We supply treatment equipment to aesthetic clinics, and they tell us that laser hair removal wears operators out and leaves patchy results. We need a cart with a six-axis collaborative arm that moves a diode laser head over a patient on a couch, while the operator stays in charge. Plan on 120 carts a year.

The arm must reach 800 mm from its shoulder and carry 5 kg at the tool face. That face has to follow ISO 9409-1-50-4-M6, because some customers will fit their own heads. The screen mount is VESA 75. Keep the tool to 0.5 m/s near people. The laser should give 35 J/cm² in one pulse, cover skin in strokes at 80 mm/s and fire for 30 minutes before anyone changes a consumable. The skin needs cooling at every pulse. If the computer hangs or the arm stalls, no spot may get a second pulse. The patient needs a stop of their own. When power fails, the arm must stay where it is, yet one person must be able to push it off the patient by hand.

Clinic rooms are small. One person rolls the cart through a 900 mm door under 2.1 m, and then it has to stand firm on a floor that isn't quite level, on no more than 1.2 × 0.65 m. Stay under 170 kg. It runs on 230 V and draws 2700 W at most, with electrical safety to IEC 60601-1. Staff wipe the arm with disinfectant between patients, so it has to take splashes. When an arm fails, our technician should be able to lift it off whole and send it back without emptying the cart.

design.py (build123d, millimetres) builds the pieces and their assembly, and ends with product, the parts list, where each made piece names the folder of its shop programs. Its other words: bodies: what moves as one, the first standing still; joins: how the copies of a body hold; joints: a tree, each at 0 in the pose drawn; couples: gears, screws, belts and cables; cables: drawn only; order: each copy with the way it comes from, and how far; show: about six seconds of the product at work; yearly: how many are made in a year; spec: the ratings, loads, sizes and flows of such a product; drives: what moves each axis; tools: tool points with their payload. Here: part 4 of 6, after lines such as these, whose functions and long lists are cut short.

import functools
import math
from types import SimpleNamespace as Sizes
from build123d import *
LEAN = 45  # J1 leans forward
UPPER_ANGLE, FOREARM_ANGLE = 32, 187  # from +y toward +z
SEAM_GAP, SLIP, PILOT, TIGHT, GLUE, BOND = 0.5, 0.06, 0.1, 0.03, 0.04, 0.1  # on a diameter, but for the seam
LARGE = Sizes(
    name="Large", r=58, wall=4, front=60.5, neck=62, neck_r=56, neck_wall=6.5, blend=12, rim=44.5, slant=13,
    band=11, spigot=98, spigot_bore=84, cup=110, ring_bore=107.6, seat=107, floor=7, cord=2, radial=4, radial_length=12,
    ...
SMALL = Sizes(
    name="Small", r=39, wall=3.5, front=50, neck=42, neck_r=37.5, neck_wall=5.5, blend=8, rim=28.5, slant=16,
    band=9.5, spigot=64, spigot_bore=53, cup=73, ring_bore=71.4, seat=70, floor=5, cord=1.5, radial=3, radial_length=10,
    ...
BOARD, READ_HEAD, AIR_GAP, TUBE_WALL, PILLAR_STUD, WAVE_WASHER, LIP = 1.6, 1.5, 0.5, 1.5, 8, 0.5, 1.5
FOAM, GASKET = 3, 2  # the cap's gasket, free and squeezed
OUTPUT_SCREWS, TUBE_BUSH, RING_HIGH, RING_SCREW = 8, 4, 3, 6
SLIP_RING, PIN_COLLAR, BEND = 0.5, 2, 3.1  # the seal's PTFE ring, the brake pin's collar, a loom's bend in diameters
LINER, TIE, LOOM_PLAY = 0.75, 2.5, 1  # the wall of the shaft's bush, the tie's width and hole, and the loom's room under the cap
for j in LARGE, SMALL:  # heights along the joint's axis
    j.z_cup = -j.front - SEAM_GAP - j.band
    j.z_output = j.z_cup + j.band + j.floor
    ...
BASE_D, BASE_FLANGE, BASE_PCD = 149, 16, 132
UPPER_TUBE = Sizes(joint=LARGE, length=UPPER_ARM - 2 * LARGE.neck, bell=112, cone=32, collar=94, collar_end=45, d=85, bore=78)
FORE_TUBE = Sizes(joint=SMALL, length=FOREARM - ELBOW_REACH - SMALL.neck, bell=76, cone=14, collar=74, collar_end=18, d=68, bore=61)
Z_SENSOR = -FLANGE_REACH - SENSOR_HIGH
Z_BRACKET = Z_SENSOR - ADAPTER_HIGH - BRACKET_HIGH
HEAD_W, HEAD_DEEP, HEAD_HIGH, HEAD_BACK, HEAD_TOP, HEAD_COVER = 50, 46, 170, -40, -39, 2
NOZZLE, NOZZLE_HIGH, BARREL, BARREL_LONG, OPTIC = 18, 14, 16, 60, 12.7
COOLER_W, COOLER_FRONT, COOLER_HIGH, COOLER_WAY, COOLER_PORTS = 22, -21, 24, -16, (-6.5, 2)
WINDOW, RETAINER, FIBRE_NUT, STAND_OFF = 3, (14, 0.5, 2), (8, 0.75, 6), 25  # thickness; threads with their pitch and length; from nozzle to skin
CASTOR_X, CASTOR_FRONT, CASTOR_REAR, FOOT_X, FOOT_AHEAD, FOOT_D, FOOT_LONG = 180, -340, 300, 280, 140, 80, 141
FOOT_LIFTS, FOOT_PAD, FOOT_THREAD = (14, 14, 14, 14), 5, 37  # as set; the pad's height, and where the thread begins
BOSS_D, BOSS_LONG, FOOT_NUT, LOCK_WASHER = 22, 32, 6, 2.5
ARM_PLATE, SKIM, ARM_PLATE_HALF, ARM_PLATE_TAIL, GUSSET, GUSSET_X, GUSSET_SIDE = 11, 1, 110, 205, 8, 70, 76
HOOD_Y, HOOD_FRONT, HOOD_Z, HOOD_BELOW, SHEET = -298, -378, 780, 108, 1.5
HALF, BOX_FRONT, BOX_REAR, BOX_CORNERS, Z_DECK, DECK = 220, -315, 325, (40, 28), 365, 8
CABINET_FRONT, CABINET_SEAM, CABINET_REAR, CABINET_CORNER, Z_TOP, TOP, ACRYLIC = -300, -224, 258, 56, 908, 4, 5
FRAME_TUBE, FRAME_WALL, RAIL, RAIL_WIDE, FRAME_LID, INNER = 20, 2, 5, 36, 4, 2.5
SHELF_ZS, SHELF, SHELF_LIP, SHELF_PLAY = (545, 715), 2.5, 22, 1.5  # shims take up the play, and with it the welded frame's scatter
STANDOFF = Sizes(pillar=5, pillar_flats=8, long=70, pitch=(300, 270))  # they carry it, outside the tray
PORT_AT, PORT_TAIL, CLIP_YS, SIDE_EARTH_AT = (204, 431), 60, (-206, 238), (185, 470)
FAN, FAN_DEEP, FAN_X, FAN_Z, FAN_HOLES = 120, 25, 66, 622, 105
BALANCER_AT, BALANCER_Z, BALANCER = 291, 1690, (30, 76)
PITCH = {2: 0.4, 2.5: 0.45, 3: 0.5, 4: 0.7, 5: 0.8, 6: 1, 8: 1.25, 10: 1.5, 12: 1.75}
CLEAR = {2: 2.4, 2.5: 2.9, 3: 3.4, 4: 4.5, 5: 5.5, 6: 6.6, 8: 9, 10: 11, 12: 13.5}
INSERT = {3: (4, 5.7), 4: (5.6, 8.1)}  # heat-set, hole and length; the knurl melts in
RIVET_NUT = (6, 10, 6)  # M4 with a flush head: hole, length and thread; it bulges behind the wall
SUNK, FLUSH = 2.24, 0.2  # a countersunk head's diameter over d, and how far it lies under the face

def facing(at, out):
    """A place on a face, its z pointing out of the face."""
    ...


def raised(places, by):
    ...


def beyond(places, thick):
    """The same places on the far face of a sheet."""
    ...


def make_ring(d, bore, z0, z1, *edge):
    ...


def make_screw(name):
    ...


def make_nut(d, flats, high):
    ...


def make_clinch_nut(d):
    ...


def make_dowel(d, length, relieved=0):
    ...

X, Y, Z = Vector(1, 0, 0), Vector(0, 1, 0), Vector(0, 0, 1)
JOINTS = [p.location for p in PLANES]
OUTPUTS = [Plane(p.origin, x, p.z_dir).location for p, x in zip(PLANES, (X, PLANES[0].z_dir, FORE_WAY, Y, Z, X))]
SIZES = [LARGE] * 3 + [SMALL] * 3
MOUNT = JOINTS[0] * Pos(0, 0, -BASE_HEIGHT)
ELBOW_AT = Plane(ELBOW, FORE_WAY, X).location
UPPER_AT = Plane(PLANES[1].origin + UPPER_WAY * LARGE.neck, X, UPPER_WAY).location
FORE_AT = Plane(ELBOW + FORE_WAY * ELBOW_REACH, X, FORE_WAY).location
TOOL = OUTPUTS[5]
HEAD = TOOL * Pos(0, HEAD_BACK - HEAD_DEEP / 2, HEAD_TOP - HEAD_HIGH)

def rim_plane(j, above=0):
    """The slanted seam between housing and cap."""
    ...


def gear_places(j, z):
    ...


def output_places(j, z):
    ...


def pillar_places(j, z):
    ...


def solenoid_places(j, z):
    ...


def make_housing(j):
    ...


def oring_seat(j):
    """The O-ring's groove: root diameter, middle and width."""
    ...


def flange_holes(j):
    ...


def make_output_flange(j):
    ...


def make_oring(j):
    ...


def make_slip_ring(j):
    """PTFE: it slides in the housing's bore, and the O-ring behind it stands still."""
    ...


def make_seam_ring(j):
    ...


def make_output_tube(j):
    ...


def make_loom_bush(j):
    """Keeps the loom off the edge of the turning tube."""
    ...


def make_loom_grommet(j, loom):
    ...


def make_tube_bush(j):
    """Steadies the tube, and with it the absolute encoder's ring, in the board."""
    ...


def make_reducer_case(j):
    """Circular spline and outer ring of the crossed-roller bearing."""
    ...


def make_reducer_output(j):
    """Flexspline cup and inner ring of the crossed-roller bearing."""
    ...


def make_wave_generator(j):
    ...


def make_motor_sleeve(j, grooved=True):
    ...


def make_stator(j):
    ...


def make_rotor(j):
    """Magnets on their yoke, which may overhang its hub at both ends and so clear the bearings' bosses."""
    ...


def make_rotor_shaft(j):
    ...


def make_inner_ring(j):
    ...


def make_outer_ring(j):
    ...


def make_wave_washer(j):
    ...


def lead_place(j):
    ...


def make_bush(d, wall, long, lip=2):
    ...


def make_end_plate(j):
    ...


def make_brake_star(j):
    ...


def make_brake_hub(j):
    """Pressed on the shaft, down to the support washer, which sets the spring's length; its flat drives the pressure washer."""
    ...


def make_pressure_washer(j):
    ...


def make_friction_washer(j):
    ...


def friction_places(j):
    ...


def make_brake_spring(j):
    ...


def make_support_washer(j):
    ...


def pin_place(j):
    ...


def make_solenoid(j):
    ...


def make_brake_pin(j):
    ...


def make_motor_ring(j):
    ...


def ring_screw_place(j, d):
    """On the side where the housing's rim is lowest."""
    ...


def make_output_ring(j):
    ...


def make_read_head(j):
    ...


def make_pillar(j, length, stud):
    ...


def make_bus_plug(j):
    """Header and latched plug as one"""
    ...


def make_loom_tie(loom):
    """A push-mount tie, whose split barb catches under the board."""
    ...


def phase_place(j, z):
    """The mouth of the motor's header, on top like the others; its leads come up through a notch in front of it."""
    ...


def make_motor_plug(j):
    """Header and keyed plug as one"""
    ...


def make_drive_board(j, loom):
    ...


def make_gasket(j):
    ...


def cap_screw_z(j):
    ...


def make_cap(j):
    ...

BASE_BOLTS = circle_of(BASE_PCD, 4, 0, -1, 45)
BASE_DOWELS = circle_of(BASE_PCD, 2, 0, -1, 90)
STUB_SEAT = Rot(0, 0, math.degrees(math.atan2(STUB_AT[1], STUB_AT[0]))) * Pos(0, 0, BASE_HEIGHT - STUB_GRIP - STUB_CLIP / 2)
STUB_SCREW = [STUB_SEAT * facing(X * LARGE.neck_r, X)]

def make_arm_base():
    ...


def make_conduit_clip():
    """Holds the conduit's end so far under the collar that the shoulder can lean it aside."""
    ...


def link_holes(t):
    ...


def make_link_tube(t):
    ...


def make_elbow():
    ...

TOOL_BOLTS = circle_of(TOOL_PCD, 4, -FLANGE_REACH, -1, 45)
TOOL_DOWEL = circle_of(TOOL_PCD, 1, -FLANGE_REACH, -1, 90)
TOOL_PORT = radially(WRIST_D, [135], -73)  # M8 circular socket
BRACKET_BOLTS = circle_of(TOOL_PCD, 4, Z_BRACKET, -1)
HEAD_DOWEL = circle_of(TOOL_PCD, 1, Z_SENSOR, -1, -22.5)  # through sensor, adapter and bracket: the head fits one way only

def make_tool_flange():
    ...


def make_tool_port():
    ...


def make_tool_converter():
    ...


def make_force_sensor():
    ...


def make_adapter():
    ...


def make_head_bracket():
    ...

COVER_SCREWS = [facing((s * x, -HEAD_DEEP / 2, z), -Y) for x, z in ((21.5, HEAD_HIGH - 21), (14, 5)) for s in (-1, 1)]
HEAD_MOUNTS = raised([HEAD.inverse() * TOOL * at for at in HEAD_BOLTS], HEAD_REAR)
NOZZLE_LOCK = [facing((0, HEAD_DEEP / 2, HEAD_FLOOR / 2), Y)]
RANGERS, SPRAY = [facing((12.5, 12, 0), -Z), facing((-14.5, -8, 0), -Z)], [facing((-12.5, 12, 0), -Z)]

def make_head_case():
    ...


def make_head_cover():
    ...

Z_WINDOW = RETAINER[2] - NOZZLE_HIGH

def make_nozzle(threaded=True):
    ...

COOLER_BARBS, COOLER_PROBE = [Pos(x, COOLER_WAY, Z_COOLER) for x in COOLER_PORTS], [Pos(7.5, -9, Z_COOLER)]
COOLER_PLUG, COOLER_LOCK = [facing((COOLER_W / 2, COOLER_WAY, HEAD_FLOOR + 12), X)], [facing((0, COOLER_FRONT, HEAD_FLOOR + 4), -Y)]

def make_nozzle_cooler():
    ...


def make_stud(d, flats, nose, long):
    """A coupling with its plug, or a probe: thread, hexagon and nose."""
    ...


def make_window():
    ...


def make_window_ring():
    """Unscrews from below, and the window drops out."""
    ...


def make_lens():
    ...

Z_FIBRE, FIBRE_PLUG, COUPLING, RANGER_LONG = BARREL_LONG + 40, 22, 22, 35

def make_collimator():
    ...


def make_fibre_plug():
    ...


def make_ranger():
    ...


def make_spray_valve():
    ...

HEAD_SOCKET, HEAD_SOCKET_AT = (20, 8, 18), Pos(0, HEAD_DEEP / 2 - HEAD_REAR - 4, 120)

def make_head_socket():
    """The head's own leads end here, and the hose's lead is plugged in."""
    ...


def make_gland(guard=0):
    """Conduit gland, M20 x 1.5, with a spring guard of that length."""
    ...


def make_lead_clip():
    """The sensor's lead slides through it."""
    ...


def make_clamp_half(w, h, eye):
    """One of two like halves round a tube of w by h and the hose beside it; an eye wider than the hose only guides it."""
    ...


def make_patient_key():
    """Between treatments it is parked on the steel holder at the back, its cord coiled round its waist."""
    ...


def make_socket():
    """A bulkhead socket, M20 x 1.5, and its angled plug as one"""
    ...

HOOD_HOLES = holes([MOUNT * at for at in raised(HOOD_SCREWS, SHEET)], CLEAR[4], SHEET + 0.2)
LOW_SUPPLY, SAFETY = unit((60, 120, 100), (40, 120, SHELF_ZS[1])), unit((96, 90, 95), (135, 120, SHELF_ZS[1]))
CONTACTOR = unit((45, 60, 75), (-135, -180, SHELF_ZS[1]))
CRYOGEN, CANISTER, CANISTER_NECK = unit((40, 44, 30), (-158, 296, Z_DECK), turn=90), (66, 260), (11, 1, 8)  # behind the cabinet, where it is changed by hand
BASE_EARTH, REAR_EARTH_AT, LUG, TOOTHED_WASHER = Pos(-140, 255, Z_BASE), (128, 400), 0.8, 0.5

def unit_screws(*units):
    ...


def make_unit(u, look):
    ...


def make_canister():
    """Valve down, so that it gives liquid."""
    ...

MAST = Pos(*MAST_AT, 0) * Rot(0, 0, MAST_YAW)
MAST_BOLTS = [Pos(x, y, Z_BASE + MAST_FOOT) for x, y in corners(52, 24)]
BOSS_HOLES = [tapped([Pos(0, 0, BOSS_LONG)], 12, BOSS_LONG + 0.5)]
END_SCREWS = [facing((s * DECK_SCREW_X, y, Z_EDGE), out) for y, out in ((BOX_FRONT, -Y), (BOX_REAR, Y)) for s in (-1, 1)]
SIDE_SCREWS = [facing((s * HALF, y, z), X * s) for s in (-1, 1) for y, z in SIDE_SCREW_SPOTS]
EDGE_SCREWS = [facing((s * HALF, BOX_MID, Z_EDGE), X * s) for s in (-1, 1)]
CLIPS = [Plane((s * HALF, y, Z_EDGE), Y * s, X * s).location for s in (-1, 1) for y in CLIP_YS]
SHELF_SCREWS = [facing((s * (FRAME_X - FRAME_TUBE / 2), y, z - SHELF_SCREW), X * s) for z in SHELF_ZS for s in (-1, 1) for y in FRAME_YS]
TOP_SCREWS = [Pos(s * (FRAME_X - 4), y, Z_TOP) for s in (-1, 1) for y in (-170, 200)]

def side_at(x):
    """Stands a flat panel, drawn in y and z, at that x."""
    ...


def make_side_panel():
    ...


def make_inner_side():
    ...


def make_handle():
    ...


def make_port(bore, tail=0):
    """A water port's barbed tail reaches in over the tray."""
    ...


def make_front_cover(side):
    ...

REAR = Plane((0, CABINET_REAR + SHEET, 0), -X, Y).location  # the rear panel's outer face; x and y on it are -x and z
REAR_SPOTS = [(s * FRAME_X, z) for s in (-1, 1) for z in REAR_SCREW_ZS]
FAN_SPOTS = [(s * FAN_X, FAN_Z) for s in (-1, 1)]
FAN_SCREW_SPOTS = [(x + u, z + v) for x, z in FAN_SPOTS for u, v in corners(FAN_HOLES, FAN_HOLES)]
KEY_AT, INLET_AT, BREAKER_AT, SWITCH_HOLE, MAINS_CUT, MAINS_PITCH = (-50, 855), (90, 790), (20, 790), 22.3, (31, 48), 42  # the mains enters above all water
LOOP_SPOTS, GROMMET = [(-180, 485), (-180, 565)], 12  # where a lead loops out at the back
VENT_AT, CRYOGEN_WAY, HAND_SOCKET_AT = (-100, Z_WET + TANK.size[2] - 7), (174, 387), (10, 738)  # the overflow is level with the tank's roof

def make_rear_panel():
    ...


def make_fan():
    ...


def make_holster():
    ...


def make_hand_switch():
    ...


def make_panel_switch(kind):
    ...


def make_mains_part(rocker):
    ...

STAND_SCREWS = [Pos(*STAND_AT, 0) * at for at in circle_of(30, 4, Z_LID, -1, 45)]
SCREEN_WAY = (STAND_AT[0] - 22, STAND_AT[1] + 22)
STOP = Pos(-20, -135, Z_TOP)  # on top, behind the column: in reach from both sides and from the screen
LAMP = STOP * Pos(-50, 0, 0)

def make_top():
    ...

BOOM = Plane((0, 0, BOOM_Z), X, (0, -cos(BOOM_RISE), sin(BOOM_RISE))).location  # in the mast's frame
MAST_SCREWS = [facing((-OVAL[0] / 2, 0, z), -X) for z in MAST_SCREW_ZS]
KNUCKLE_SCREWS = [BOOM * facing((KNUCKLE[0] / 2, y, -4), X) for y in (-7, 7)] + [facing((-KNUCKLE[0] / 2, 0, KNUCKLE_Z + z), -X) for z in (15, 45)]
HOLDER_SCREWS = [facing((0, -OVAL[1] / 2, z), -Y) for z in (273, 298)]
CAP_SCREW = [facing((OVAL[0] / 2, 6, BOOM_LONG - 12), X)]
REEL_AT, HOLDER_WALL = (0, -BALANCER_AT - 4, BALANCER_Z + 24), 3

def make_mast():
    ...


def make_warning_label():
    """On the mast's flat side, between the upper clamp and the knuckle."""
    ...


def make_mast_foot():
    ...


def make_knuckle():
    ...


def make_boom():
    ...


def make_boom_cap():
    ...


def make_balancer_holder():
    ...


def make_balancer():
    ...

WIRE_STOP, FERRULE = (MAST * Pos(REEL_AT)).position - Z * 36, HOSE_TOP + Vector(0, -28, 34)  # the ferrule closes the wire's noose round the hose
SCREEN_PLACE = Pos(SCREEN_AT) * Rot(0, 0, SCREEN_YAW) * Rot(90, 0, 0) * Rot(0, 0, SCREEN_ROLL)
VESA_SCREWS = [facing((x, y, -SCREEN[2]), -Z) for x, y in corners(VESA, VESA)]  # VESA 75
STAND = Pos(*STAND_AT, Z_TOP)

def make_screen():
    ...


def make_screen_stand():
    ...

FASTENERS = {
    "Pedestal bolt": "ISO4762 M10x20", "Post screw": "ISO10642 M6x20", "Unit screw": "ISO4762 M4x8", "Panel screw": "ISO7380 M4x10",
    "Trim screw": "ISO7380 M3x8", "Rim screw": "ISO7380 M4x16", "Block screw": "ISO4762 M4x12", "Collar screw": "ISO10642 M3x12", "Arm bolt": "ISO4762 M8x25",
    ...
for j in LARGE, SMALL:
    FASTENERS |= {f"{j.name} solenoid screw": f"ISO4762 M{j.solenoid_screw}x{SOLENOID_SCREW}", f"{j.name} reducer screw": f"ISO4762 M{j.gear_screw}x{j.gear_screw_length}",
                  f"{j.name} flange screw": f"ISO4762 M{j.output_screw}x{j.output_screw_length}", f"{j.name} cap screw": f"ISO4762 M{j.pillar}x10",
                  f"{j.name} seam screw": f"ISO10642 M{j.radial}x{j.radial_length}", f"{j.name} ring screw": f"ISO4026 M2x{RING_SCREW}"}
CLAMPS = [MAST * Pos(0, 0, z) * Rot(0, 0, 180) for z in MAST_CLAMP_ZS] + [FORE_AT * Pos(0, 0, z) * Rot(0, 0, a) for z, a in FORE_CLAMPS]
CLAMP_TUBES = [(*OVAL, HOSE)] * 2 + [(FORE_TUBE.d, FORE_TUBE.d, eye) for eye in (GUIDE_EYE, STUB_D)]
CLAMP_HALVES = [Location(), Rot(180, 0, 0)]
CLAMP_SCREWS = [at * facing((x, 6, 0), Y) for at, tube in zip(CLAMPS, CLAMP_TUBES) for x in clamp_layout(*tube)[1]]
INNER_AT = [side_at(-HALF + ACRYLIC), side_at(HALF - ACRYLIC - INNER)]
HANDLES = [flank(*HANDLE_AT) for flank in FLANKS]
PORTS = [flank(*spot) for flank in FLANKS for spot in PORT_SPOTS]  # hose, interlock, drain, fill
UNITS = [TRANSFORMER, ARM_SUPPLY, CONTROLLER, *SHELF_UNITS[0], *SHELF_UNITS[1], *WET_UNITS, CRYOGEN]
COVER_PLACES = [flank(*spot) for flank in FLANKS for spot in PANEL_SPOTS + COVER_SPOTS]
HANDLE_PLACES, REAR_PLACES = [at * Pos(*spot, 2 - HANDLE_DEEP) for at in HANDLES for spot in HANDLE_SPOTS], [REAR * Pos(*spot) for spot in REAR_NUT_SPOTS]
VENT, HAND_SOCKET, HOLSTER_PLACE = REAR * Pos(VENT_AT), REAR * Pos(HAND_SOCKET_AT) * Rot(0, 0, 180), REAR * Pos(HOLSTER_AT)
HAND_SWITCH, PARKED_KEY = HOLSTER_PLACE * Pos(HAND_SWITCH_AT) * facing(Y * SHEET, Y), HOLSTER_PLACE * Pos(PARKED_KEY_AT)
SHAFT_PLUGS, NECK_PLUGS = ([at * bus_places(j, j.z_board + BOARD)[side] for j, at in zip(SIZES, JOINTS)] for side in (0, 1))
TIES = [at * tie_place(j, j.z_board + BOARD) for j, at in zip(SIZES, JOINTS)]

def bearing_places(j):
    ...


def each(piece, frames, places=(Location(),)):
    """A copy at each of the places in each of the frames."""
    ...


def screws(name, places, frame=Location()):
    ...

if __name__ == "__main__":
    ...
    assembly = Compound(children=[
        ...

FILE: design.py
        SAFETY.at * make_unit(SAFETY, "relay"),  # Safety relay-1
        CONTACTOR.at * make_unit(CONTACTOR, "relay"),  # Laser contactor-1
        CRYOGEN.at * make_unit(CRYOGEN, "holder"),  # Cryogen holder-1
        CRYOGEN.at * Pos(0, 0, CRYOGEN.size[2]) * make_canister(),  # Cryogen canister-1
        *screws("Unit screw", unit_screws(*UNITS)),  # Unit screw
        *each(make_ring(12, CLEAR[4], -SHELF_PLAY, 0), SHELF_SCREWS),  # Shelf shim
        *screws("Shelf screw", raised(SHELF_SCREWS, FRAME_WALL)),  # Shelf screw
        *each(make_inner_side(), INNER_AT),  # Inner side
        *each(make_handle(), HANDLES),  # Handle
        *screws("Handle screw", HANDLE_PLACES),  # Handle screw
        *each(make_clinch_nut(3), beyond(REAR_PLACES, SHEET)),  # Sheet nut
        PORTS[1] * make_port(4),  # Interlock socket-1
        PORTS[0] * make_gland(),  # Hose gland-1
        *each(make_port(6, PORT_TAIL), PORTS[2:]),  # Water port
        VENT * make_port(6, 20),  # Vent port-1
        HAND_SOCKET * make_socket(),  # Hand socket-1
        MOUNT * make_socket(),  # Arm socket-1
        *each(make_nut(20, 25, 4), raised(PORTS, -INNER - 4) + raised([VENT, HAND_SOCKET], -SHEET - 4) + raised([MOUNT], -ARM_PLATE - 4)),  # Port nut
        *each(make_side_panel(), [side_at(-HALF), side_at(HALF - ACRYLIC)]),  # Side panel
        Location() * make_front_cover(-1),  # Left cover-1
        Location() * make_front_cover(1),  # Right cover-1
        REAR * make_rear_panel(),  # Rear panel-1
        *each(make_fan(), [REAR], [Pos(*spot, -SHEET) for spot in FAN_SPOTS]),  # Fan
        *screws("Fan screw", [Pos(spot) for spot in FAN_SCREW_SPOTS], REAR),  # Fan screw
        *each(make_nut(4, 7, 3.2), [REAR], beyond([Pos(spot) for spot in FAN_SCREW_SPOTS], SHEET + FAN_DEEP)),  # Fan nut
        STOP * make_panel_switch("stop"),  # Stop button-1
        LAMP * make_panel_switch("lamp"),  # Emission lamp-1
        REAR * Pos(KEY_AT) * make_panel_switch("key"),  # Key switch-1
        *each(make_nut(22, 27, 5), raised([STOP, LAMP], -TOP - 5) + [REAR * Pos(*KEY_AT, -SHEET - 5)]),  # Switch nut
        HOLSTER_PLACE * make_holster(),  # Holster-1
        HAND_SWITCH * make_hand_switch(),  # Hand switch-1
        PARKED_KEY * make_patient_key(),  # Patient key-1
        REAR * Pos(INLET_AT) * make_mains_part(False),  # Mains inlet-1
        REAR * Pos(BREAKER_AT) * make_mains_part(True),  # Breaker-1
        Location() * make_top(),  # Top-1
        *each(make_bush(GROMMET + 0.4, 1, TOP + 1), [Pos(*SCREEN_WAY, Z_TOP), *[REAR * Pos(spot) for spot in [*LOOP_SPOTS, CRYOGEN_WAY]]]),  # Grommet
        *screws("Top screw", raised(TOP_SCREWS, -FLUSH)),  # Top screw
        *screws("Cover screw", raised(COVER_PLACES, ACRYLIC)),  # Cover screw
        *screws("Panel screw", SIDE_SCREWS + HOOD_HOLES.places + [REAR * Pos(spot) for spot in [*REAR_SPOTS, REAR_EARTH_AT]]),  # Panel screw
        *screws("Screen screw", raised(VESA_SCREWS, 3), SCREEN_PLACE),  # Screen screw
        *screws("Holder screw", raised(HOLDER_SCREWS, 4), MAST * BOOM),  # Holder screw
        *screws("Trim screw", END_SCREWS + EDGE_SCREWS + raised(CLIPS, 2) + [MAST * BOOM * at for at in CAP_SCREW]
                + raised(REAR_PLACES[:4], 3) + raised(REAR_PLACES[4:], SHEET)),  # Trim screw
        STAND * make_screen_stand(),  # Screen stand-1
        SCREEN_PLACE * make_screen(),  # Screen-1
        MAST * make_mast_foot(),  # Mast foot-1
        *screws("Mast bolt", MAST_BOLTS, MAST),  # Mast bolt
        MAST * make_mast(),  # Mast-1
        MAST * make_warning_label(),  # Warning label-1
        *screws("Mast screw", MAST_SCREWS, MAST),  # Mast screw
        MAST * make_knuckle(),  # Knuckle-1
        *screws("Knuckle screw", KNUCKLE_SCREWS, MAST),  # Knuckle screw
        MAST * BOOM * make_boom(),  # Boom-1
        MAST * BOOM * make_boom_cap(),  # Boom cap-1
        MAST * make_balancer_holder(),  # Balancer holder-1
        MAST * Pos(REEL_AT) * make_balancer(),  # Balancer-1
        MAST * Pos(REEL_AT) * facing(X * BALANCER[0] / 2, X) * make_screw(FASTENERS["Reel screw"]),  # Reel screw-1
        MAST * Pos(REEL_AT) * facing(-X * BALANCER[0] / 2, -X) * make_nut(4, 7, 5),  # Reel nut-1
        facing(FERRULE, WIRE_STOP - FERRULE) * make_ring(6, 3, 0, 9, 0.5),  # Wire ferrule-1
        *each(make_clamp_half(*CLAMP_TUBES[0]), CLAMPS[:2], CLAMP_HALVES),  # Mast clamp
        *each(make_clamp_half(*CLAMP_TUBES[2]), CLAMPS[2:3], CLAMP_HALVES),  # Hose guide
        *each(make_clamp_half(*CLAMP_TUBES[3]), CLAMPS[3:], CLAMP_HALVES),  # Arm clamp
        *screws("Clamp screw", CLAMP_SCREWS),  # Clamp screw
        *each(make_nut(3, 5.5, 2.4), raised(CLAMP_SCREWS, -12 - 2.4)),  # Clamp nut
        MOUNT * make_arm_base(),  # Arm base-1
        *screws("Arm bolt", beyond(BASE_BOLTS, BASE_FLANGE), MOUNT),  # Arm bolt
        MOUNT * STUB_SEAT * make_conduit_clip(),  # Conduit clip-1
        *screws("Conduit screw", raised(STUB_SCREW, 5), MOUNT),  # Conduit screw
        MOUNT * BASE_DOWELS[0] * Pos(0, 0, -7) * make_dowel(6, 14),  # Base dowel-1
        MOUNT * BASE_DOWELS[1] * Pos(0, 0, -7) * make_dowel(6, 14, 7),  # Diamond pin-1
        *each(make_housing(LARGE), JOINTS[:3]),  # Large housing
        *each(make_motor_sleeve(LARGE), JOINTS[:3]),  # Large motor sleeve
        *each(make_stator(LARGE), JOINTS[:3]),  # Large stator
        *each(make_rotor_shaft(LARGE), JOINTS[:3]),  # Large rotor shaft
        *each(make_rotor(LARGE), JOINTS[:3]),  # Large rotor
        *each(make_inner_ring(LARGE), JOINTS[:3], bearing_places(LARGE)),  # Large inner ring
        *each(make_outer_ring(LARGE), JOINTS[:3], bearing_places(LARGE)),  # Large outer ring
        *each(make_wave_washer(LARGE), JOINTS[:3]),  # Large wave washer
        *each(make_end_plate(LARGE), JOINTS[:3]),  # Large end plate
        *each(make_bush(LARGE.lead_hole + 0.1, 0.25, LARGE.z_plate - LARGE.z_pilot), JOINTS[:3], [lead_place(LARGE)]),  # Large lead bush
        *each(make_pillar(LARGE, LARGE.pillar_low, PILLAR_STUD), JOINTS[:3], pillar_places(LARGE, LARGE.z_sleeve + LARGE.plate_rim)),  # Large low pillar
        *each(make_solenoid(LARGE), JOINTS[:3]),  # Large solenoid
        *each(make_brake_pin(LARGE), JOINTS[:3], [pin_place(LARGE)]),  # Large brake pin
        *each(make_screw(FASTENERS["Large solenoid screw"]), JOINTS[:3], solenoid_places(LARGE, LARGE.z_plate + 1.5)),  # Large solenoid screw
        *each(make_brake_star(LARGE), JOINTS[:3], [Pos(0, 0, LARGE.z_star)]),  # Large brake star
        *each(make_brake_hub(LARGE), JOINTS[:3]),  # Large brake hub
        *each(make_friction_washer(LARGE), JOINTS[:3], friction_places(LARGE)),  # Large friction washer
        *each(make_pressure_washer(LARGE), JOINTS[:3]),  # Large pressure washer
        *each(make_brake_spring(LARGE), JOINTS[:3]),  # Large brake spring
        *each(make_support_washer(LARGE), JOINTS[:3]),  # Large support washer
        *each(make_motor_ring(LARGE), JOINTS[:3]),  # Large motor ring
        *each(make_reducer_case(LARGE), JOINTS[:3]),  # Large reducer case
        *each(make_wave_generator(LARGE), JOINTS[:3]),  # Large wave generator
        *each(make_reducer_output(LARGE), OUTPUTS[:3]),  # Large reducer output
        *each(make_screw(FASTENERS["Large reducer screw"]), JOINTS[:3], gear_places(LARGE, LARGE.z_gear - LARGE.gear_flange)),  # Large reducer screw
        *each(make_output_flange(LARGE), OUTPUTS[:3]),  # Large output flange
        *each(make_output_tube(LARGE), OUTPUTS[:3]),  # Large output tube
        *each(make_oring(LARGE), OUTPUTS[:3], [Pos(0, 0, oring_seat(LARGE)[1])]),  # Large O-ring
        *each(make_slip_ring(LARGE), OUTPUTS[:3], [Pos(0, 0, oring_seat(LARGE)[1])]),  # Large slip ring

        *each(make_screw(FASTENERS["Large flange screw"]), OUTPUTS[:3], output_places(LARGE, LARGE.z_cup + LARGE.band)),  # Large flange screw
        *each(make_drive_board(LARGE, LARGE), JOINTS[:2], [Pos(0, 0, LARGE.z_board)]),  # Large drive board
        JOINTS[2] * Pos(0, 0, LARGE.z_board) * make_drive_board(LARGE, SMALL),  # Elbow drive board-1
        *each(make_motor_plug(LARGE), JOINTS[:3], [phase_place(LARGE, LARGE.z_board + BOARD)]),  # Large motor plug
        *each(make_bus_plug(LARGE), NECK_PLUGS[:3] + SHAFT_PLUGS[:2]),  # Large bus plug
        *each(make_loom_tie(LARGE), TIES[:2]),  # Large loom tie
        *each(make_loom_bush(LARGE), OUTPUTS[:3]),  # Large loom bush
        *each(make_loom_grommet(LARGE, LARGE), OUTPUTS[:2]),  # Large loom grommet
        OUTPUTS[2] * make_loom_grommet(LARGE, SMALL),  # Elbow loom grommet-1
        *each(make_read_head(LARGE), JOINTS[:3], [Pos(0, 0, LARGE.z_board - READ_HEAD), Pos(0, 0, LARGE.z_board + BOARD)]),  # Large read head
        *each(make_pillar(LARGE, LARGE.pillar_high, 6), JOINTS[:3], pillar_places(LARGE, LARGE.z_board + BOARD)),  # Large high pillar
        *each(make_tube_bush(LARGE), JOINTS[:3], [Pos(0, 0, LARGE.z_board)]),  # Large tube bush
        *each(make_output_ring(LARGE), JOINTS[:3]),  # Large output ring
        *each(make_screw(FASTENERS["Large ring screw"]), JOINTS[:3], ring_screw_place(LARGE, LARGE.tube - 1 - GLUE + 2 * RING_SCREW)),  # Large ring screw
        *each(make_gasket(LARGE), JOINTS[:3], [rim_plane(LARGE, GASKET - FOAM).location]),  # Large gasket
        *each(make_cap(LARGE), JOINTS[:3]),  # Large cap
        *each(make_screw(FASTENERS["Large cap screw"]), JOINTS[:3], pillar_places(LARGE, cap_screw_z(LARGE))),  # Large cap screw
        *each(make_screw(FASTENERS["Large seam screw"]), OUTPUTS[:3], raised(flange_holes(LARGE)[0].places, -FLUSH)),  # Large seam screw
        *each(make_housing(SMALL), JOINTS[3:]),  # Small housing
        *each(make_motor_sleeve(SMALL), JOINTS[3:]),  # Small motor sleeve
        *each(make_stator(SMALL), JOINTS[3:]),  # Small stator
        *each(make_rotor_shaft(SMALL), JOINTS[3:]),  # Small rotor shaft
        *each(make_rotor(SMALL), JOINTS[3:]),  # Small rotor
        *each(make_inner_ring(SMALL), JOINTS[3:], bearing_places(SMALL)),  # Small inner ring
        *each(make_outer_ring(SMALL), JOINTS[3:], bearing_places(SMALL)),  # Small outer ring
        *each(make_wave_washer(SMALL), JOINTS[3:]),  # Small wave washer
        *each(make_end_plate(SMALL), JOINTS[3:]),  # Small end plate
        *each(make_bush(SMALL.lead_hole + 0.1, 0.25, SMALL.z_plate - SMALL.z_pilot), JOINTS[3:], [lead_place(SMALL)]),  # Small lead bush
        *each(make_pillar(SMALL, SMALL.pillar_low, PILLAR_STUD), JOINTS[3:], pillar_places(SMALL, SMALL.z_sleeve + SMALL.plate_rim)),  # Small low pillar
        *each(make_solenoid(SMALL), JOINTS[3:]),  # Small solenoid
        *each(make_brake_pin(SMALL), JOINTS[3:], [pin_place(SMALL)]),  # Small brake pin
        *each(make_screw(FASTENERS["Small solenoid screw"]), JOINTS[3:], solenoid_places(SMALL, SMALL.z_plate + 1.5)),  # Small solenoid screw
        *each(make_brake_star(SMALL), JOINTS[3:], [Pos(0, 0, SMALL.z_star)]),  # Small brake star
        *each(make_brake_hub(SMALL), JOINTS[3:]),  # Small brake hub
        *each(make_friction_washer(SMALL), JOINTS[3:], friction_places(SMALL)),  # Small friction washer
        *each(make_pressure_washer(SMALL), JOINTS[3:]),  # Small pressure washer
        *each(make_brake_spring(SMALL), JOINTS[3:]),  # Small brake spring
        *each(make_support_washer(SMALL), JOINTS[3:]),  # Small support washer
        *each(make_motor_ring(SMALL), JOINTS[3:]),  # Small motor ring
        *each(make_reducer_case(SMALL), JOINTS[3:]),  # Small reducer case
        *each(make_wave_generator(SMALL), JOINTS[3:]),  # Small wave generator
        *each(make_reducer_output(SMALL), OUTPUTS[3:]),  # Small reducer output
        *each(make_screw(FASTENERS["Small reducer screw"]), JOINTS[3:], gear_places(SMALL, SMALL.z_gear - SMALL.gear_flange)),  # Small reducer screw
        *each(make_output_flange(SMALL), OUTPUTS[3:]),  # Small output flange
        *each(make_output_tube(SMALL), OUTPUTS[3:]),  # Small output tube
        *each(make_oring(SMALL), OUTPUTS[3:], [Pos(0, 0, oring_seat(SMALL)[1])]),  # Small O-ring
        *each(make_slip_ring(SMALL), OUTPUTS[3:], [Pos(0, 0, oring_seat(SMALL)[1])]),  # Small slip ring
        *each(make_screw(FASTENERS["Small flange screw"]), OUTPUTS[3:], output_places(SMALL, SMALL.z_cup + SMALL.band)),  # Small flange screw
        *each(make_drive_board(SMALL, SMALL), JOINTS[3:], [Pos(0, 0, SMALL.z_board)]),  # Small drive board
        *each(make_motor_plug(SMALL), JOINTS[3:], [phase_place(SMALL, SMALL.z_board + BOARD)]),  # Small motor plug
        *each(make_bus_plug(SMALL), NECK_PLUGS[3:] + SHAFT_PLUGS[2:]),  # Small bus plug
        *each(make_loom_tie(SMALL), TIES[2:]),  # Small loom tie
        *each(make_loom_bush(SMALL), OUTPUTS[3:]),  # Small loom bush
        *each(make_loom_grommet(SMALL, SMALL), OUTPUTS[3:]),  # Small loom grommet
        *each(make_read_head(SMALL), JOINTS[3:], [Pos(0, 0, SMALL.z_board - READ_HEAD), Pos(0, 0, SMALL.z_board + BOARD)]),  # Small read head
        *each(make_pillar(SMALL, SMALL.pillar_high, 6), JOINTS[3:], pillar_places(SMALL, SMALL.z_board + BOARD)),  # Small high pillar
        *each(make_tube_bush(SMALL), JOINTS[3:], [Pos(0, 0, SMALL.z_board)]),  # Small tube bush
        *each(make_output_ring(SMALL), JOINTS[3:]),  # Small output ring
        *each(make_screw(FASTENERS["Small ring screw"]), JOINTS[3:], ring_screw_place(SMALL, SMALL.tube - 1 - GLUE + 2 * RING_SCREW)),  # Small ring screw
        *each(make_gasket(SMALL), JOINTS[3:], [rim_plane(SMALL, GASKET - FOAM).location]),  # Small gasket
        *each(make_cap(SMALL), JOINTS[3:]),  # Small cap
        *each(make_screw(FASTENERS["Small cap screw"]), JOINTS[3:], pillar_places(SMALL, cap_screw_z(SMALL))),  # Small cap screw
        *each(make_screw(FASTENERS["Small seam screw"]), OUTPUTS[3:], raised(flange_holes(SMALL)[0].places, -FLUSH)),  # Small seam screw
        OUTPUTS[0] * Pos(0, 0, LARGE.z_cup) * make_seam_ring(LARGE),  # Base seam ring-1
        *each(make_seam_ring(LARGE), OUTPUTS[1:3], [Pos(0, 0, LARGE.z_cup)]),  # Large seam ring
        *each(make_seam_ring(SMALL), OUTPUTS[3:], [Pos(0, 0, SMALL.z_cup)]),  # Small seam ring
        UPPER_AT * make_link_tube(UPPER_TUBE),  # Upper arm-1
        *screws("Upper arm screw", [at for h in link_holes(UPPER_TUBE) for at in raised(h.places, -FLUSH)], UPPER_AT),  # Upper arm screw
        ELBOW_AT * make_elbow(),  # Elbow-1
        FORE_AT * make_link_tube(FORE_TUBE),  # Forearm-1
        *screws("Forearm screw", [at for h in link_holes(FORE_TUBE) for at in raised(h.places, -FLUSH)], FORE_AT),  # Forearm screw
        TOOL * make_tool_flange(),  # Tool flange-1
        TOOL * TOOL_PORT[0] * make_tool_port(),  # Tool port-1
        TOOL * make_tool_converter(),  # Tool converter-1
        JOINTS[4] * make_lead_clip(),  # Lead clip-1
        TOOL * beyond(TOOL_DOWEL, -6)[0] * make_dowel(6, 12, 6),  # Tool dowel-1
        TOOL * make_force_sensor(),  # Force sensor-1
        *screws("Sensor screw", raised(TOOL_BOLTS, 9), TOOL),  # Sensor screw
        TOOL * make_adapter(),  # Adapter-1
        TOOL * HEAD_DOWEL[0] * Pos(0, 0, -6) * make_dowel(4, 20),  # Head dowel-1
        TOOL * make_head_bracket(),  # Head bracket-1
        *screws("Bracket screw", BRACKET_BOLTS, TOOL),  # Bracket screw
        HEAD * make_head_case(),  # Head case-1
        *screws("Head screw", HEAD_MOUNTS, HEAD),  # Head screw
        HEAD * Plane.XZ.offset(HEAD_DEEP / 2).location * make_head_cover(),  # Head cover-1
        *screws("Lid screw", raised(COVER_SCREWS, HEAD_COVER), HEAD),  # Lid screw
        HEAD * make_nozzle(),  # Nozzle-1
        *screws("Nozzle screw", raised(NOZZLE_LOCK, 12 - (HEAD_DEEP - BARREL + SLIP) / 2), HEAD),  # Nozzle screw
        HEAD * make_nozzle_cooler(),  # Nozzle cooler-1
        *screws("Cooler screw", raised(COOLER_LOCK, 12 + COOLER_FRONT + (BARREL - SLIP) / 2), HEAD),  # Cooler screw
        *each(make_stud(5, 7, 6.5, COUPLING), [HEAD], COOLER_BARBS),  # Cooler barb
        *screws("Cooler plug", COOLER_PLUG, HEAD),  # Cooler plug
        HEAD * COOLER_PROBE[0] * make_stud(3, 5, 2.5, 10),  # Nozzle thermistor-1
        HEAD * make_window(),  # Window-1
        HEAD * make_window_ring(),  # Window ring-1
        HEAD * make_lens(),  # Lens-1
        HEAD * make_collimator(),  # Collimator-1
        HEAD * Pos(0, 0, Z_FIBRE) * make_fibre_plug(),  # Fibre plug-1
        *each(make_ranger(), [HEAD], RANGERS),  # Distance sensor
        HEAD * SPRAY[0] * make_spray_valve(),  # Spray valve-1
        HEAD * HEAD_SOCKET_AT * make_head_socket(),  # Head socket-1
        HEAD * Pos(0, 0, HEAD_HIGH) * make_gland(84),  # Head gland-1
    ])


# ================================================================ product
def named(name, first, last=None):
    return [f"{name}-{n}" for n in range(first, (last or first) + 1)]


def made(name, material, finish, folder=None):
    return {name: {"folder": folder or name.lower().replace(" ", "_"), "material": material, "finish": finish}}


def bought(name, what, finish, grams=None, material=None, threads=None):
    more = {"grams": grams, "material": material, "threads": threads}
    return {name: {"bought": what, "finish": finish, **{k: v for k, v in more.items() if v}}}


def threads(places, d, depth, male=False, pitch=None):
    return [{"male": male, "d": d, "pitch": pitch or PITCH[d], "from": tuple(at.position), "to": tuple((at * Pos(0, 0, -depth)).position)} for at in places]


STEEL, ALU, ALU_SHEET, CAST = "mild steel S235", "aluminium 6061-T6", "aluminium 5052-H32", "aluminium A356"
WHITE, BLACK, SILVER, BLUE_GREY, LIGHT_GREY = "#f1f1ef paint", "#18181b paint", "#c9cacd paint", "#9fb2bd paint", "#c6c8cc plastic"
HERE = [Location()]
PIECES = {name: {"bought": size} for name, size in FASTENERS.items()}
PIECES |= {"Fan nut": {"bought": "ISO4032 M4"}, "Head dowel": {"bought": "ISO2338 4x20"}, "Foot nut": {"bought": "ISO4035 M12"}, "Reel nut": {"bought": "ISO10511 M4"},
           "Castor bolt": {"bought": "ISO4017 M8x30"}, "Earth nut": {"bought": "ISO4032 M4"}, "Shelf nut": {"bought": "CLINCH M4"}, "Sheet nut": {"bought": "CLINCH M3"},
           "Earth stud": {"bought": "STUD M4x10"},
           "Clamp nut": {"bought": "ISO4032 M3"}, "Base dowel": {"bought": "ISO2338 6x14"},
           "Cover screw": {**PIECES["Cover screw"], "finish": "blackened steel"},
           "Cooler plug": {**PIECES["Cooler plug"], "material": "stainless steel 316", "finish": "stainless steel"}}  # the plug stands in the cooling water
for names, material, finish in [
    (["Base plate", "Base rib", "Outrigger", "Castor pad", "Foot boss", "Pedestal foot", "Pedestal tube", "Arm plate", "Gusset", "Hood", "Frame rail", "Front post", "Rear post",
      "Frame lid", "Handle bar"], STEEL, BLACK),
    (["Rim", "Column shell", "Front disc"], "ABS", WHITE),
    (["Front ring", "Front collar", "Rear collar", "Boom cap"], "PA12", WHITE),
    (["Lower block", "Upper block", "Collar backing", "Mast clamp", "Arm clamp", "Hose guide"], "PA12", LIGHT_GREY),
    (["Balancer holder"], "PA12", "#2b2c33 plastic"),
    (["Box front", "Box rear", "Box side", "Inner side", "Top"], ALU_SHEET, SILVER),
    (["Rear panel", "Clip", "Lower shelf", "Upper shelf", "Wet shelf"], ALU_SHEET, BLACK),
    (["Side panel", "Left cover", "Right cover"], "acrylic", "#0e0e14 plastic"),
    (["Box post", "Deck", "Mast", "Boom", "Knuckle", "Arm base", "Tool flange", "Head bracket", "Head case", "Head cover"], ALU, "aluminium"),
    (["Mast foot"], "aluminium 7075-T6", "aluminium"),
    (["Upper arm", "Forearm"], ALU, WHITE),
    (["Elbow"], CAST, WHITE),
    (["Adapter"], ALU, "#c8a56a paint"),
    (["Nozzle", "Nozzle cooler"], "brass C360", "brass"),
    (["Tray"], "ABS V0", LIGHT_GREY),
]:
    for name in names:
        PIECES |= made(name, material, finish)
PIECES["Foot boss"]["threads"] = threads(BOSS_HOLES[0].places, 12, BOSS_LONG)
PIECES |= made("Base seam ring", "silicone", "#35363a rubber", "large_seam_ring")
PIECES |= made("Elbow drive board", "FR4", "green plastic")
CASTOR, FOOT, BOX = "swivel castor 100 x 32, plate 100 x 70, 120 kg, the rear pair with pedal brake", "levelling foot 80, M12 stem, rubber pad", "#8d9096 paint"
for entry in [
    ("Castor plate", CASTOR, BLACK, 250, "steel"), ("Castor fork", CASTOR, BLACK, 300, "steel"), ("Braked fork", CASTOR, BLACK, 380, "steel"), ("Wheel", CASTOR, "#202022 plastic", 280, "PA6"),
    ("Foot", FOOT, "chrome", 300, "stainless steel 304", threads([Pos(0, 0, FOOT_LONG)], 12, FOOT_LONG - FOOT_THREAD, True)), ("Foot pad", FOOT, "black rubber", 30, "rubber"),
    ("Castor washer", "wedge-lock washer pair 8.7 x 13.5 x 2.5", "zinc steel", None, "steel"),
    ("Rivet nut", "blind rivet nut M4, knurled, flush head", "zinc steel", None, "steel", threads([Pos(0, 0, RIVET_NUT[2] - RIVET_NUT[1])], 4, RIVET_NUT[2])),
    ("Diamond pin", "relieved locating pin 6 x 14, hardened", "steel", None, "steel"),
    ("Tool dowel", "relieved locating pin 6 x 12, hardened", "steel", None, "steel"),  # the flange's boss centres the sensor and the pin only clocks it
    ("Earth lug", "ring terminal M4 for 1.5 mm2", "brass", None, "brass"),
    ("Earth washer", "toothed lock washer DIN 6798 A 4.3", "zinc steel", None, "spring steel"),
    ("Grommet", "cable grommet for a 12 mm hole", "black rubber", 1, "rubber"),
    ("Way grommet", "cable grommet for a 36 mm hole", "black rubber", 3, "rubber"),
    ("Deck grommet", "cable grommet for a 36 mm hole, with a 12 mm collar", "black rubber", 7, "rubber"),
    ("Elbow loom grommet", "slit cable grommet for a 15 mm hole and a 3.5 mm cable", "black rubber", None, "silicone"),
    ("Conduit clip", "conduit clip 22 with saddle foot", LIGHT_GREY, None, "PA6"),
    ("Wire ferrule", "crimp ferrule for 1.5 mm wire rope", "blackened steel", None, "steel"),
    ("Standoff", "hexagon pillar M5 x 70, 8 across flats, male and female", "zinc steel", None, "steel",
     threads(HERE, 5, DECK, True) + threads([Pos(0, 0, STANDOFF.long)], 5, 7)),
    ("Block insert", "heat-set insert M4, knurled", "brass", None, "brass", threads(HERE, 4, INSERT[4][1])),
    ("Small insert", "heat-set insert M3, knurled", "brass", None, "brass", threads(HERE, 3, INSERT[3][1])),
    ("Rim spacer", "spacer 24 x 4.5 x 5", "white plastic", 2.5, "PA6"),
    ("Transformer", "medical isolating transformer 230 V 1500 VA with inrush limiter, 8 A primary fuse and thermal fuse", "#30323a plastic", 9000),
    ("Arm supply", "power supply 230 V to 48 V 21 A, 32 A peak", "aluminium", 1900),
    ("Arm controller", "six-axis robot controller, 24 V logic, 48 V bus with 25 A fuse, brake chopper, Ethernet and fieldbus", BOX, 2000),
    ("Tank", "closed water tank 1.9 l with level switch, bottom outlet and vent", "white plastic", 400, "HDPE"),
    ("Pump", "water pump 24 V 30 W with flow switch", "black plastic", 800),
    ("Water filter", "inline water filter", "white plastic", 200, "PP"),
    ("Laser module", "diode laser 808 nm, 2100 W pulsed, 450 W mean, coupled to seven 0.2 mm fibres, with monitor photodiode, fibre-break loop and thermistor, on its water-cooled plate",
     "#c8a56a paint", 3500),
    ("Chiller", "compressor water chiller module 230 V 300 W, 700 W of cooling at 20 C, with shroud for two 120 fans and temperature alarm", BLACK, 6000),
    ("Leak sensor", "water leak sensor 24 V, adhesive", "black plastic", 10),
    ("Cryogen holder", "canister holder with check valve, relief valve and pressure switch", "aluminium", 120, "aluminium",
     threads([Pos(0, 0, CRYOGEN.size[2])], CANISTER_NECK[0], CANISTER_NECK[2] + 2, pitch=CANISTER_NECK[1])),
    ("Cryogen canister", "cryogen canister 66 x 260, 800 g of R-1234ze", "#2f6fbf paint", 950, None, threads(HERE, CANISTER_NECK[0], CANISTER_NECK[2], True, CANISTER_NECK[1])),
    ("Spray valve", "cryogen micro valve M6, 24 V 1 W, with push-in fitting and jet", "stainless steel", 8, None, threads(HERE, 6, RANGER_LONG, True)),
    ("Shelf shim", "shim 4.5 x 12, from 0.5 to 2.5 as the gap needs", "zinc steel", None, "steel"),
    ("Patient stop", "coded magnetic safety switch 20 mm, two channels, 24 V, with holding magnet and M8 plug", "black plastic", 15),
    ("Patient key", "coded key with holding magnet for the patient's stop, with 1.3 m pull cord", "#c0281e plastic", 20),
    ("Tool converter", "potted converter 48 V to 24 V 1 A with fuse, bus terminator and Micro-Fit socket", "black plastic", 18),
    ("Lead clip", "adhesive cable clip", "white plastic", None, "PA6"),
    ("Cooler barb", "valved quick coupling M5 with barbed plug for 4 mm tube", "brass", None, "brass", threads(HERE, 5, 4, True)),
    ("Nozzle thermistor", "screw-in thermistor M3, 10k", "stainless steel", 1, None, threads(HERE, 3, 4, True)),
    ("Laser driver", "medical pulsed constant-current laser supply 230 V 1000 W, isolated, with its own fuses and a series switch on its enable", "aluminium", 2800),
    ("Computer", "fanless embedded PC 24 V 40 W", "#2b2c33 paint", 1200),
    ("Control supply", "power supply 230 V to 24 V 10 A", "aluminium", 700),
    ("Safety relay", "configurable two-channel safety controller 24 V with analogue inputs, pulse timer, watchdog, pump contact and contactor 48 V 40 A", "#e0b820 plastic", 750),
    ("Laser contactor", "two-pole contactor 230 V 12 A with mirror contact, coil 24 V", BOX, 300),
    ("Hand switch", "three-position hold-to-run hand switch, two channels, 24 V, with coiled cord", "#e0b820 plastic", 120),
    ("Holster", "wall holder for the hand switch", BLACK, None, "steel"),
    ("Hand socket", "bulkhead socket M20 with angled keyed plug, 4 poles, 24 V", "black plastic", 25, None, threads(HERE, 20, 16, True, 1.5)),
    ("Arm socket", "bulkhead socket M20 with angled keyed plug, 48 V 25 A and a screened pair", "chrome", 50, None, threads(HERE, 20, 16, True, 1.5)),
    ("Head socket", "junction block with keyed plug, 12 poles, 24 V, adhesive", "black plastic", 4),
    ("Emission lamp", "warning lamp 22 mm with buzzer, 24 V 0.5 W", "#e0a020 plastic", 30, None, threads(HERE, 22, 12, True, 1)),
    ("Handle", "recessed flip handle 100 x 66", "chrome", 120, "steel"),
    ("Interlock socket", "remote interlock socket, M20", "chrome", 30, "brass", threads(HERE, 20, 16, True, 1.5)),
    ("Water port", "bulkhead water coupling with valve, M20", "white plastic", 15, "acetal (POM)", threads(HERE, 20, 16, True, 1.5)),
    ("Vent port", "open bulkhead water coupling, M20", "white plastic", 12, "acetal (POM)", threads(HERE, 20, 16, True, 1.5)),
    ("Hose gland", "conduit gland M20 x 1.5", LIGHT_GREY, 20, "PA6", threads(HERE, 20, 10, True, 1.5)),
    ("Head gland", "conduit gland M20 x 1.5 with spring guard", "stainless steel", 110, "stainless steel 304", threads(HERE, 20, 10, True, 1.5)),
    ("Port nut", "lock nut M20 x 1.5", "brass", 7, "brass", threads([Pos(0, 0, 4)], 20, 4, pitch=1.5)),
    ("Fan", "fan 120 x 25, 24 V 6 W", "black plastic", 180, "PBT-GF30"),
    ("Stop button", "emergency stop button 22 mm, two break contacts", "#c0281e plastic", 45, None, threads(HERE, 22, 12, True, 1)),
    ("Key switch", "key switch 22 mm, off, on and sprung start", "chrome", 50, None, threads(HERE, 22, 12, True, 1)),
    ("Switch nut", "panel nut M22 x 1", "black plastic", 3, "PA6", threads([Pos(0, 0, 5)], 22, 5, pitch=1)),
    ("Mains inlet", "IEC 60320 C20 inlet with filter, 230 V 16 A", "black plastic", 90),
    ("Breaker", "two-pole rocker circuit breaker 230 V 16 A with 24 V shunt trip", "black plastic", 70),
    ("Screen stand", "gas-spring monitor arm, VESA 75", BLACK, 1700, "aluminium", threads([STAND.inverse() * at for at in raised(STAND_SCREWS, -TOP)], 5, 9)),
    ("Screen", "15 inch touch monitor, 12 V 10 W", "#24242e plastic", 800, None, threads(VESA_SCREWS, 4, 7)),
    ("Balancer", "spring balancer 0.4 to 1 kg", "black plastic", 150),
    ("Warning label", "adhesive warning label 20 x 80: cart tips if pushed here on its castors", "#e0b820 plastic", 1),
    ("Tool port", "M8 circular socket, 8 poles, 30 V 1.5 A, with sealing cap", "stainless steel", 6, None, threads(HERE, 8, 12, True, 1)),
    ("Force sensor", "six-axis force sensor 100 N, 24 V", "aluminium", 280, "aluminium", threads(raised(BRACKET_BOLTS, Z_BRACKET - Z_SENSOR), 5, 12)),
    ("Window", "sapphire window 12.7 x 3, both faces coated for 808 nm", "clear", 1, "glass"), ("Lens", "lens 12.7, coated for 808 nm", "clear", 1, "glass"),
    ("Window ring", "retaining ring M14 x 0.5 for 12.7 mm optics", "brass", None, "brass", threads([Pos(0, 0, Z_WINDOW)], RETAINER[0], RETAINER[2], True, RETAINER[1])),
    ("Collimator", "fibre coupler with homogenising rod and socket", "stainless steel", 45, "stainless steel 304",
     threads([Pos(0, 0, Z_FIBRE + FIBRE_NUT[2])], FIBRE_NUT[0], FIBRE_NUT[2], True, FIBRE_NUT[1])),
    ("Fibre plug", "keyed fibre plug with union nut, which closes the fibre-break loop", "stainless steel", 6, "stainless steel 304",
     threads([Pos(0, 0, FIBRE_NUT[2])], FIBRE_NUT[0], FIBRE_NUT[2] - 1, pitch=FIBRE_NUT[1])),
    ("Distance sensor", "optical distance sensor M6, 24 V", "stainless steel", 8, None, threads(HERE, 6, RANGER_LONG, True)),
]:
    PIECES |= bought(*entry)
for j in LARGE, SMALL:
    for name, material, finish in [("housing", CAST, WHITE), ("motor sleeve", ALU, "aluminium"), ("end plate", ALU, "aluminium"), ("output flange", ALU, "aluminium"),
                                   ("rotor shaft", "alloy steel 42CrMo4", "steel"), ("output tube", "stainless steel 304", "stainless steel"), ("brake star", "steel C45", "blackened steel"),
                                   ("brake hub", "steel C45", "blackened steel"), ("pressure washer", "stainless steel 304", "stainless steel"),
                                   ("drive board", "FR4", "green plastic"), ("gasket", "foam", "#c6c8cc rubber"), ("cap", "PC-ABS", BLUE_GREY), ("seam ring", "silicone", "#7f909c rubber")]:
        PIECES |= made(f"{j.name} {name}", material, finish)
    motor, gear = f"frameless servo motor {j.stator} mm, 48 V {j.motor}", f"strain wave reducer size {j.gear}, {j.ratio}:1, hollow short unit with crossed-roller output bearing"
    solenoid, c = "brake solenoid 48 V 3 W with sprung pin", j.clutch
    pillar = lambda length, stud: (f"hexagon pillar M{j.pillar} x {length}, {j.pillar_flats} across flats, male and female", "brass", round(0.05 * j.pillar * length, 1), "brass",
                                   threads(HERE, j.pillar, stud, True) + threads([Pos(0, 0, length)], j.pillar, 7))
    for name, *entry in [
        ("stator", motor, "copper", j.grams["stator"], "steel"), ("rotor", motor, "steel", j.grams["rotor"], "steel"),
        ("reducer case", gear, "steel", j.grams["case"], "steel"), ("wave generator", gear, "steel", j.grams["wave"], "steel"),
        ("reducer output", gear, "steel", j.grams["output"], "steel", threads(output_places(j, j.z_output), j.output_screw, j.gear_length / 2 - 2.5)),
        ("inner ring", f"BEARING {j.bearing}", "steel"), ("outer ring", f"BEARING {j.bearing}", "steel"),
        ("wave washer", f"wave washer for a {j.bearing_d} mm bearing", "steel", None, "spring steel"),
        ("low pillar", *pillar(j.pillar_low, PILLAR_STUD)), ("high pillar", *pillar(j.pillar_high, 6)),
        ("solenoid", solenoid, "zinc steel", j.grams["solenoid"], "steel"), ("brake pin", solenoid, "steel", None, "steel"),
        ("friction washer", f"friction washer {c.hub + 0.2:g} x {c.d} x {c.lining}, dry lining", "#6b4a2b plastic", None, "phenolic laminate"),
        ("brake spring", f"wave spring {c.hub + 1} x {c.d - 1}, free length {c.free}, {c.newtons} N at {c.spring}", "steel", round(c.d * c.spring / 30, 1), "spring steel"),
        ("support washer", f"support washer {j.shaft_end + 0.1:g} x {c.d} x {c.washer}", "steel", None, "steel"),
        ("bus plug", f"Micro-Fit 3.0 right-angle header with keyed plug, {j.bus_poles} poles, 8.5 A each", "black plastic", j.bus_poles / 2),
        ("motor plug", f"{j.phases.kind} right-angle header with keyed plug, {j.phases.rating}", "black plastic", j.phases.pitch),
        ("loom tie", f"push-mount cable tie for a {TIE} mm hole, closed on {j.cable} mm", "white plastic", None, "PA6"),
        ("loom bush", f"slit flanged bush with a rounded mouth, for a {j.tube - 2 * TUBE_WALL:g} mm hole", "white plastic", None, "PTFE"),
        ("loom grommet", f"slit cable grommet for a {j.tube - 2 * TUBE_WALL:g} mm hole and a {j.cable} mm cable", "black rubber", None, "silicone"),
        ("slip ring", f"PTFE slip ring seal for a {j.seat} mm bore", "#4a4038 plastic", None, "PTFE"),
        ("motor ring", f"magnetic encoder ring {j.encoder} mm, incremental", "black plastic", None, "steel"),
        ("output ring", f"magnetic encoder ring {j.encoder} mm, absolute, for a set screw", "black plastic", j.encoder / 3, "steel",
         threads(ring_screw_place(j, j.encoder), 2, (j.encoder - j.tube + 1) / 2)),
        ("tube bush", f"plain bush {j.tube} x {j.tube + 2} x {TUBE_BUSH}", "#d9c27a plastic", None, "PA6"),
        ("read head", f"encoder read head for a {j.encoder} mm ring, 3.3 V", "#1e3f8c plastic", 2),
        ("lead bush", f"insulating bush for a {j.lead_hole:g} mm hole", "white rubber", None, "silicone"),
        ("O-ring", f"ORING {j.seat - 2 * SLIP_RING - 2 * j.cord:g}x{j.cord:g}", "black rubber"),
    ]:
        PIECES |= bought(f"{j.name} {name}", *entry)
    PIECES[f"{j.name} slip ring"]["flexible"] = True

AXES = ["base", "shoulder", "elbow", "wrist pitch", "wrist yaw", "tool roll"]
LINKS = ["cart", "shoulder link", "upper arm", "forearm", "wrist link 1", "wrist link 2", "tool"]
CASE_LINK, OUTPUT_LINK = [LINKS[k] for k in (1, 2, 2, 3, 4, 5)], [LINKS[k] for k in (0, 1, 3, 4, 5, 6)]
# The controller's limits, less the angle at which each joint is drawn: the mast ends the base's turn, the wrist the elbow's fold, and the head's spring guard
# the tool's roll. It also keeps the arm off the cart and itself, where the room that is left depends on the other joints; one range a joint
RANGES = [(-140, 130), (-85 - (UPPER_ANGLE - LEAN), 265 - (UPPER_ANGLE - LEAN)), (-160 - (FOREARM_ANGLE - UPPER_ANGLE), 160 - (FOREARM_ANGLE - UPPER_ANGLE)),
          (-85 - (FOREARM_ANGLE - 90), 265 - (FOREARM_ANGLE - 90)), (-175, 175), (-120, 120)]
BODIES, JOINS, MOVES, COUPLES, DRIVES, MODULES, SEAMS, CAPS, CABLES = {name: [] for name in LINKS}, [], [], [], [], [], [], [], []


def way(frame, *direction):
    return tuple(Vector((frame * Pos(*direction)).position - frame.position).normalized())


def put(copies, direction, travel=40):
    return {"put": [copies] if isinstance(copies, str) else copies, "from": tuple(Vector(direction)), "travel": travel}


def drive_in(copies, places, frame=Location(), travel=45):
    """One step for each screw, along its own axis."""
    return [put(copy, way(frame * at, 0, 0, 1), travel) for copy, at in zip(copies, places)]


def of_joint(k, name, count=1):
    return named(f"{SIZES[k].name} {name}", k % 3 * count + 1, (k % 3 + 1) * count)


SEAM_RINGS = ["Base seam ring-1", *named("Large seam ring", 1, 2), *named("Small seam ring", 1, 3)]
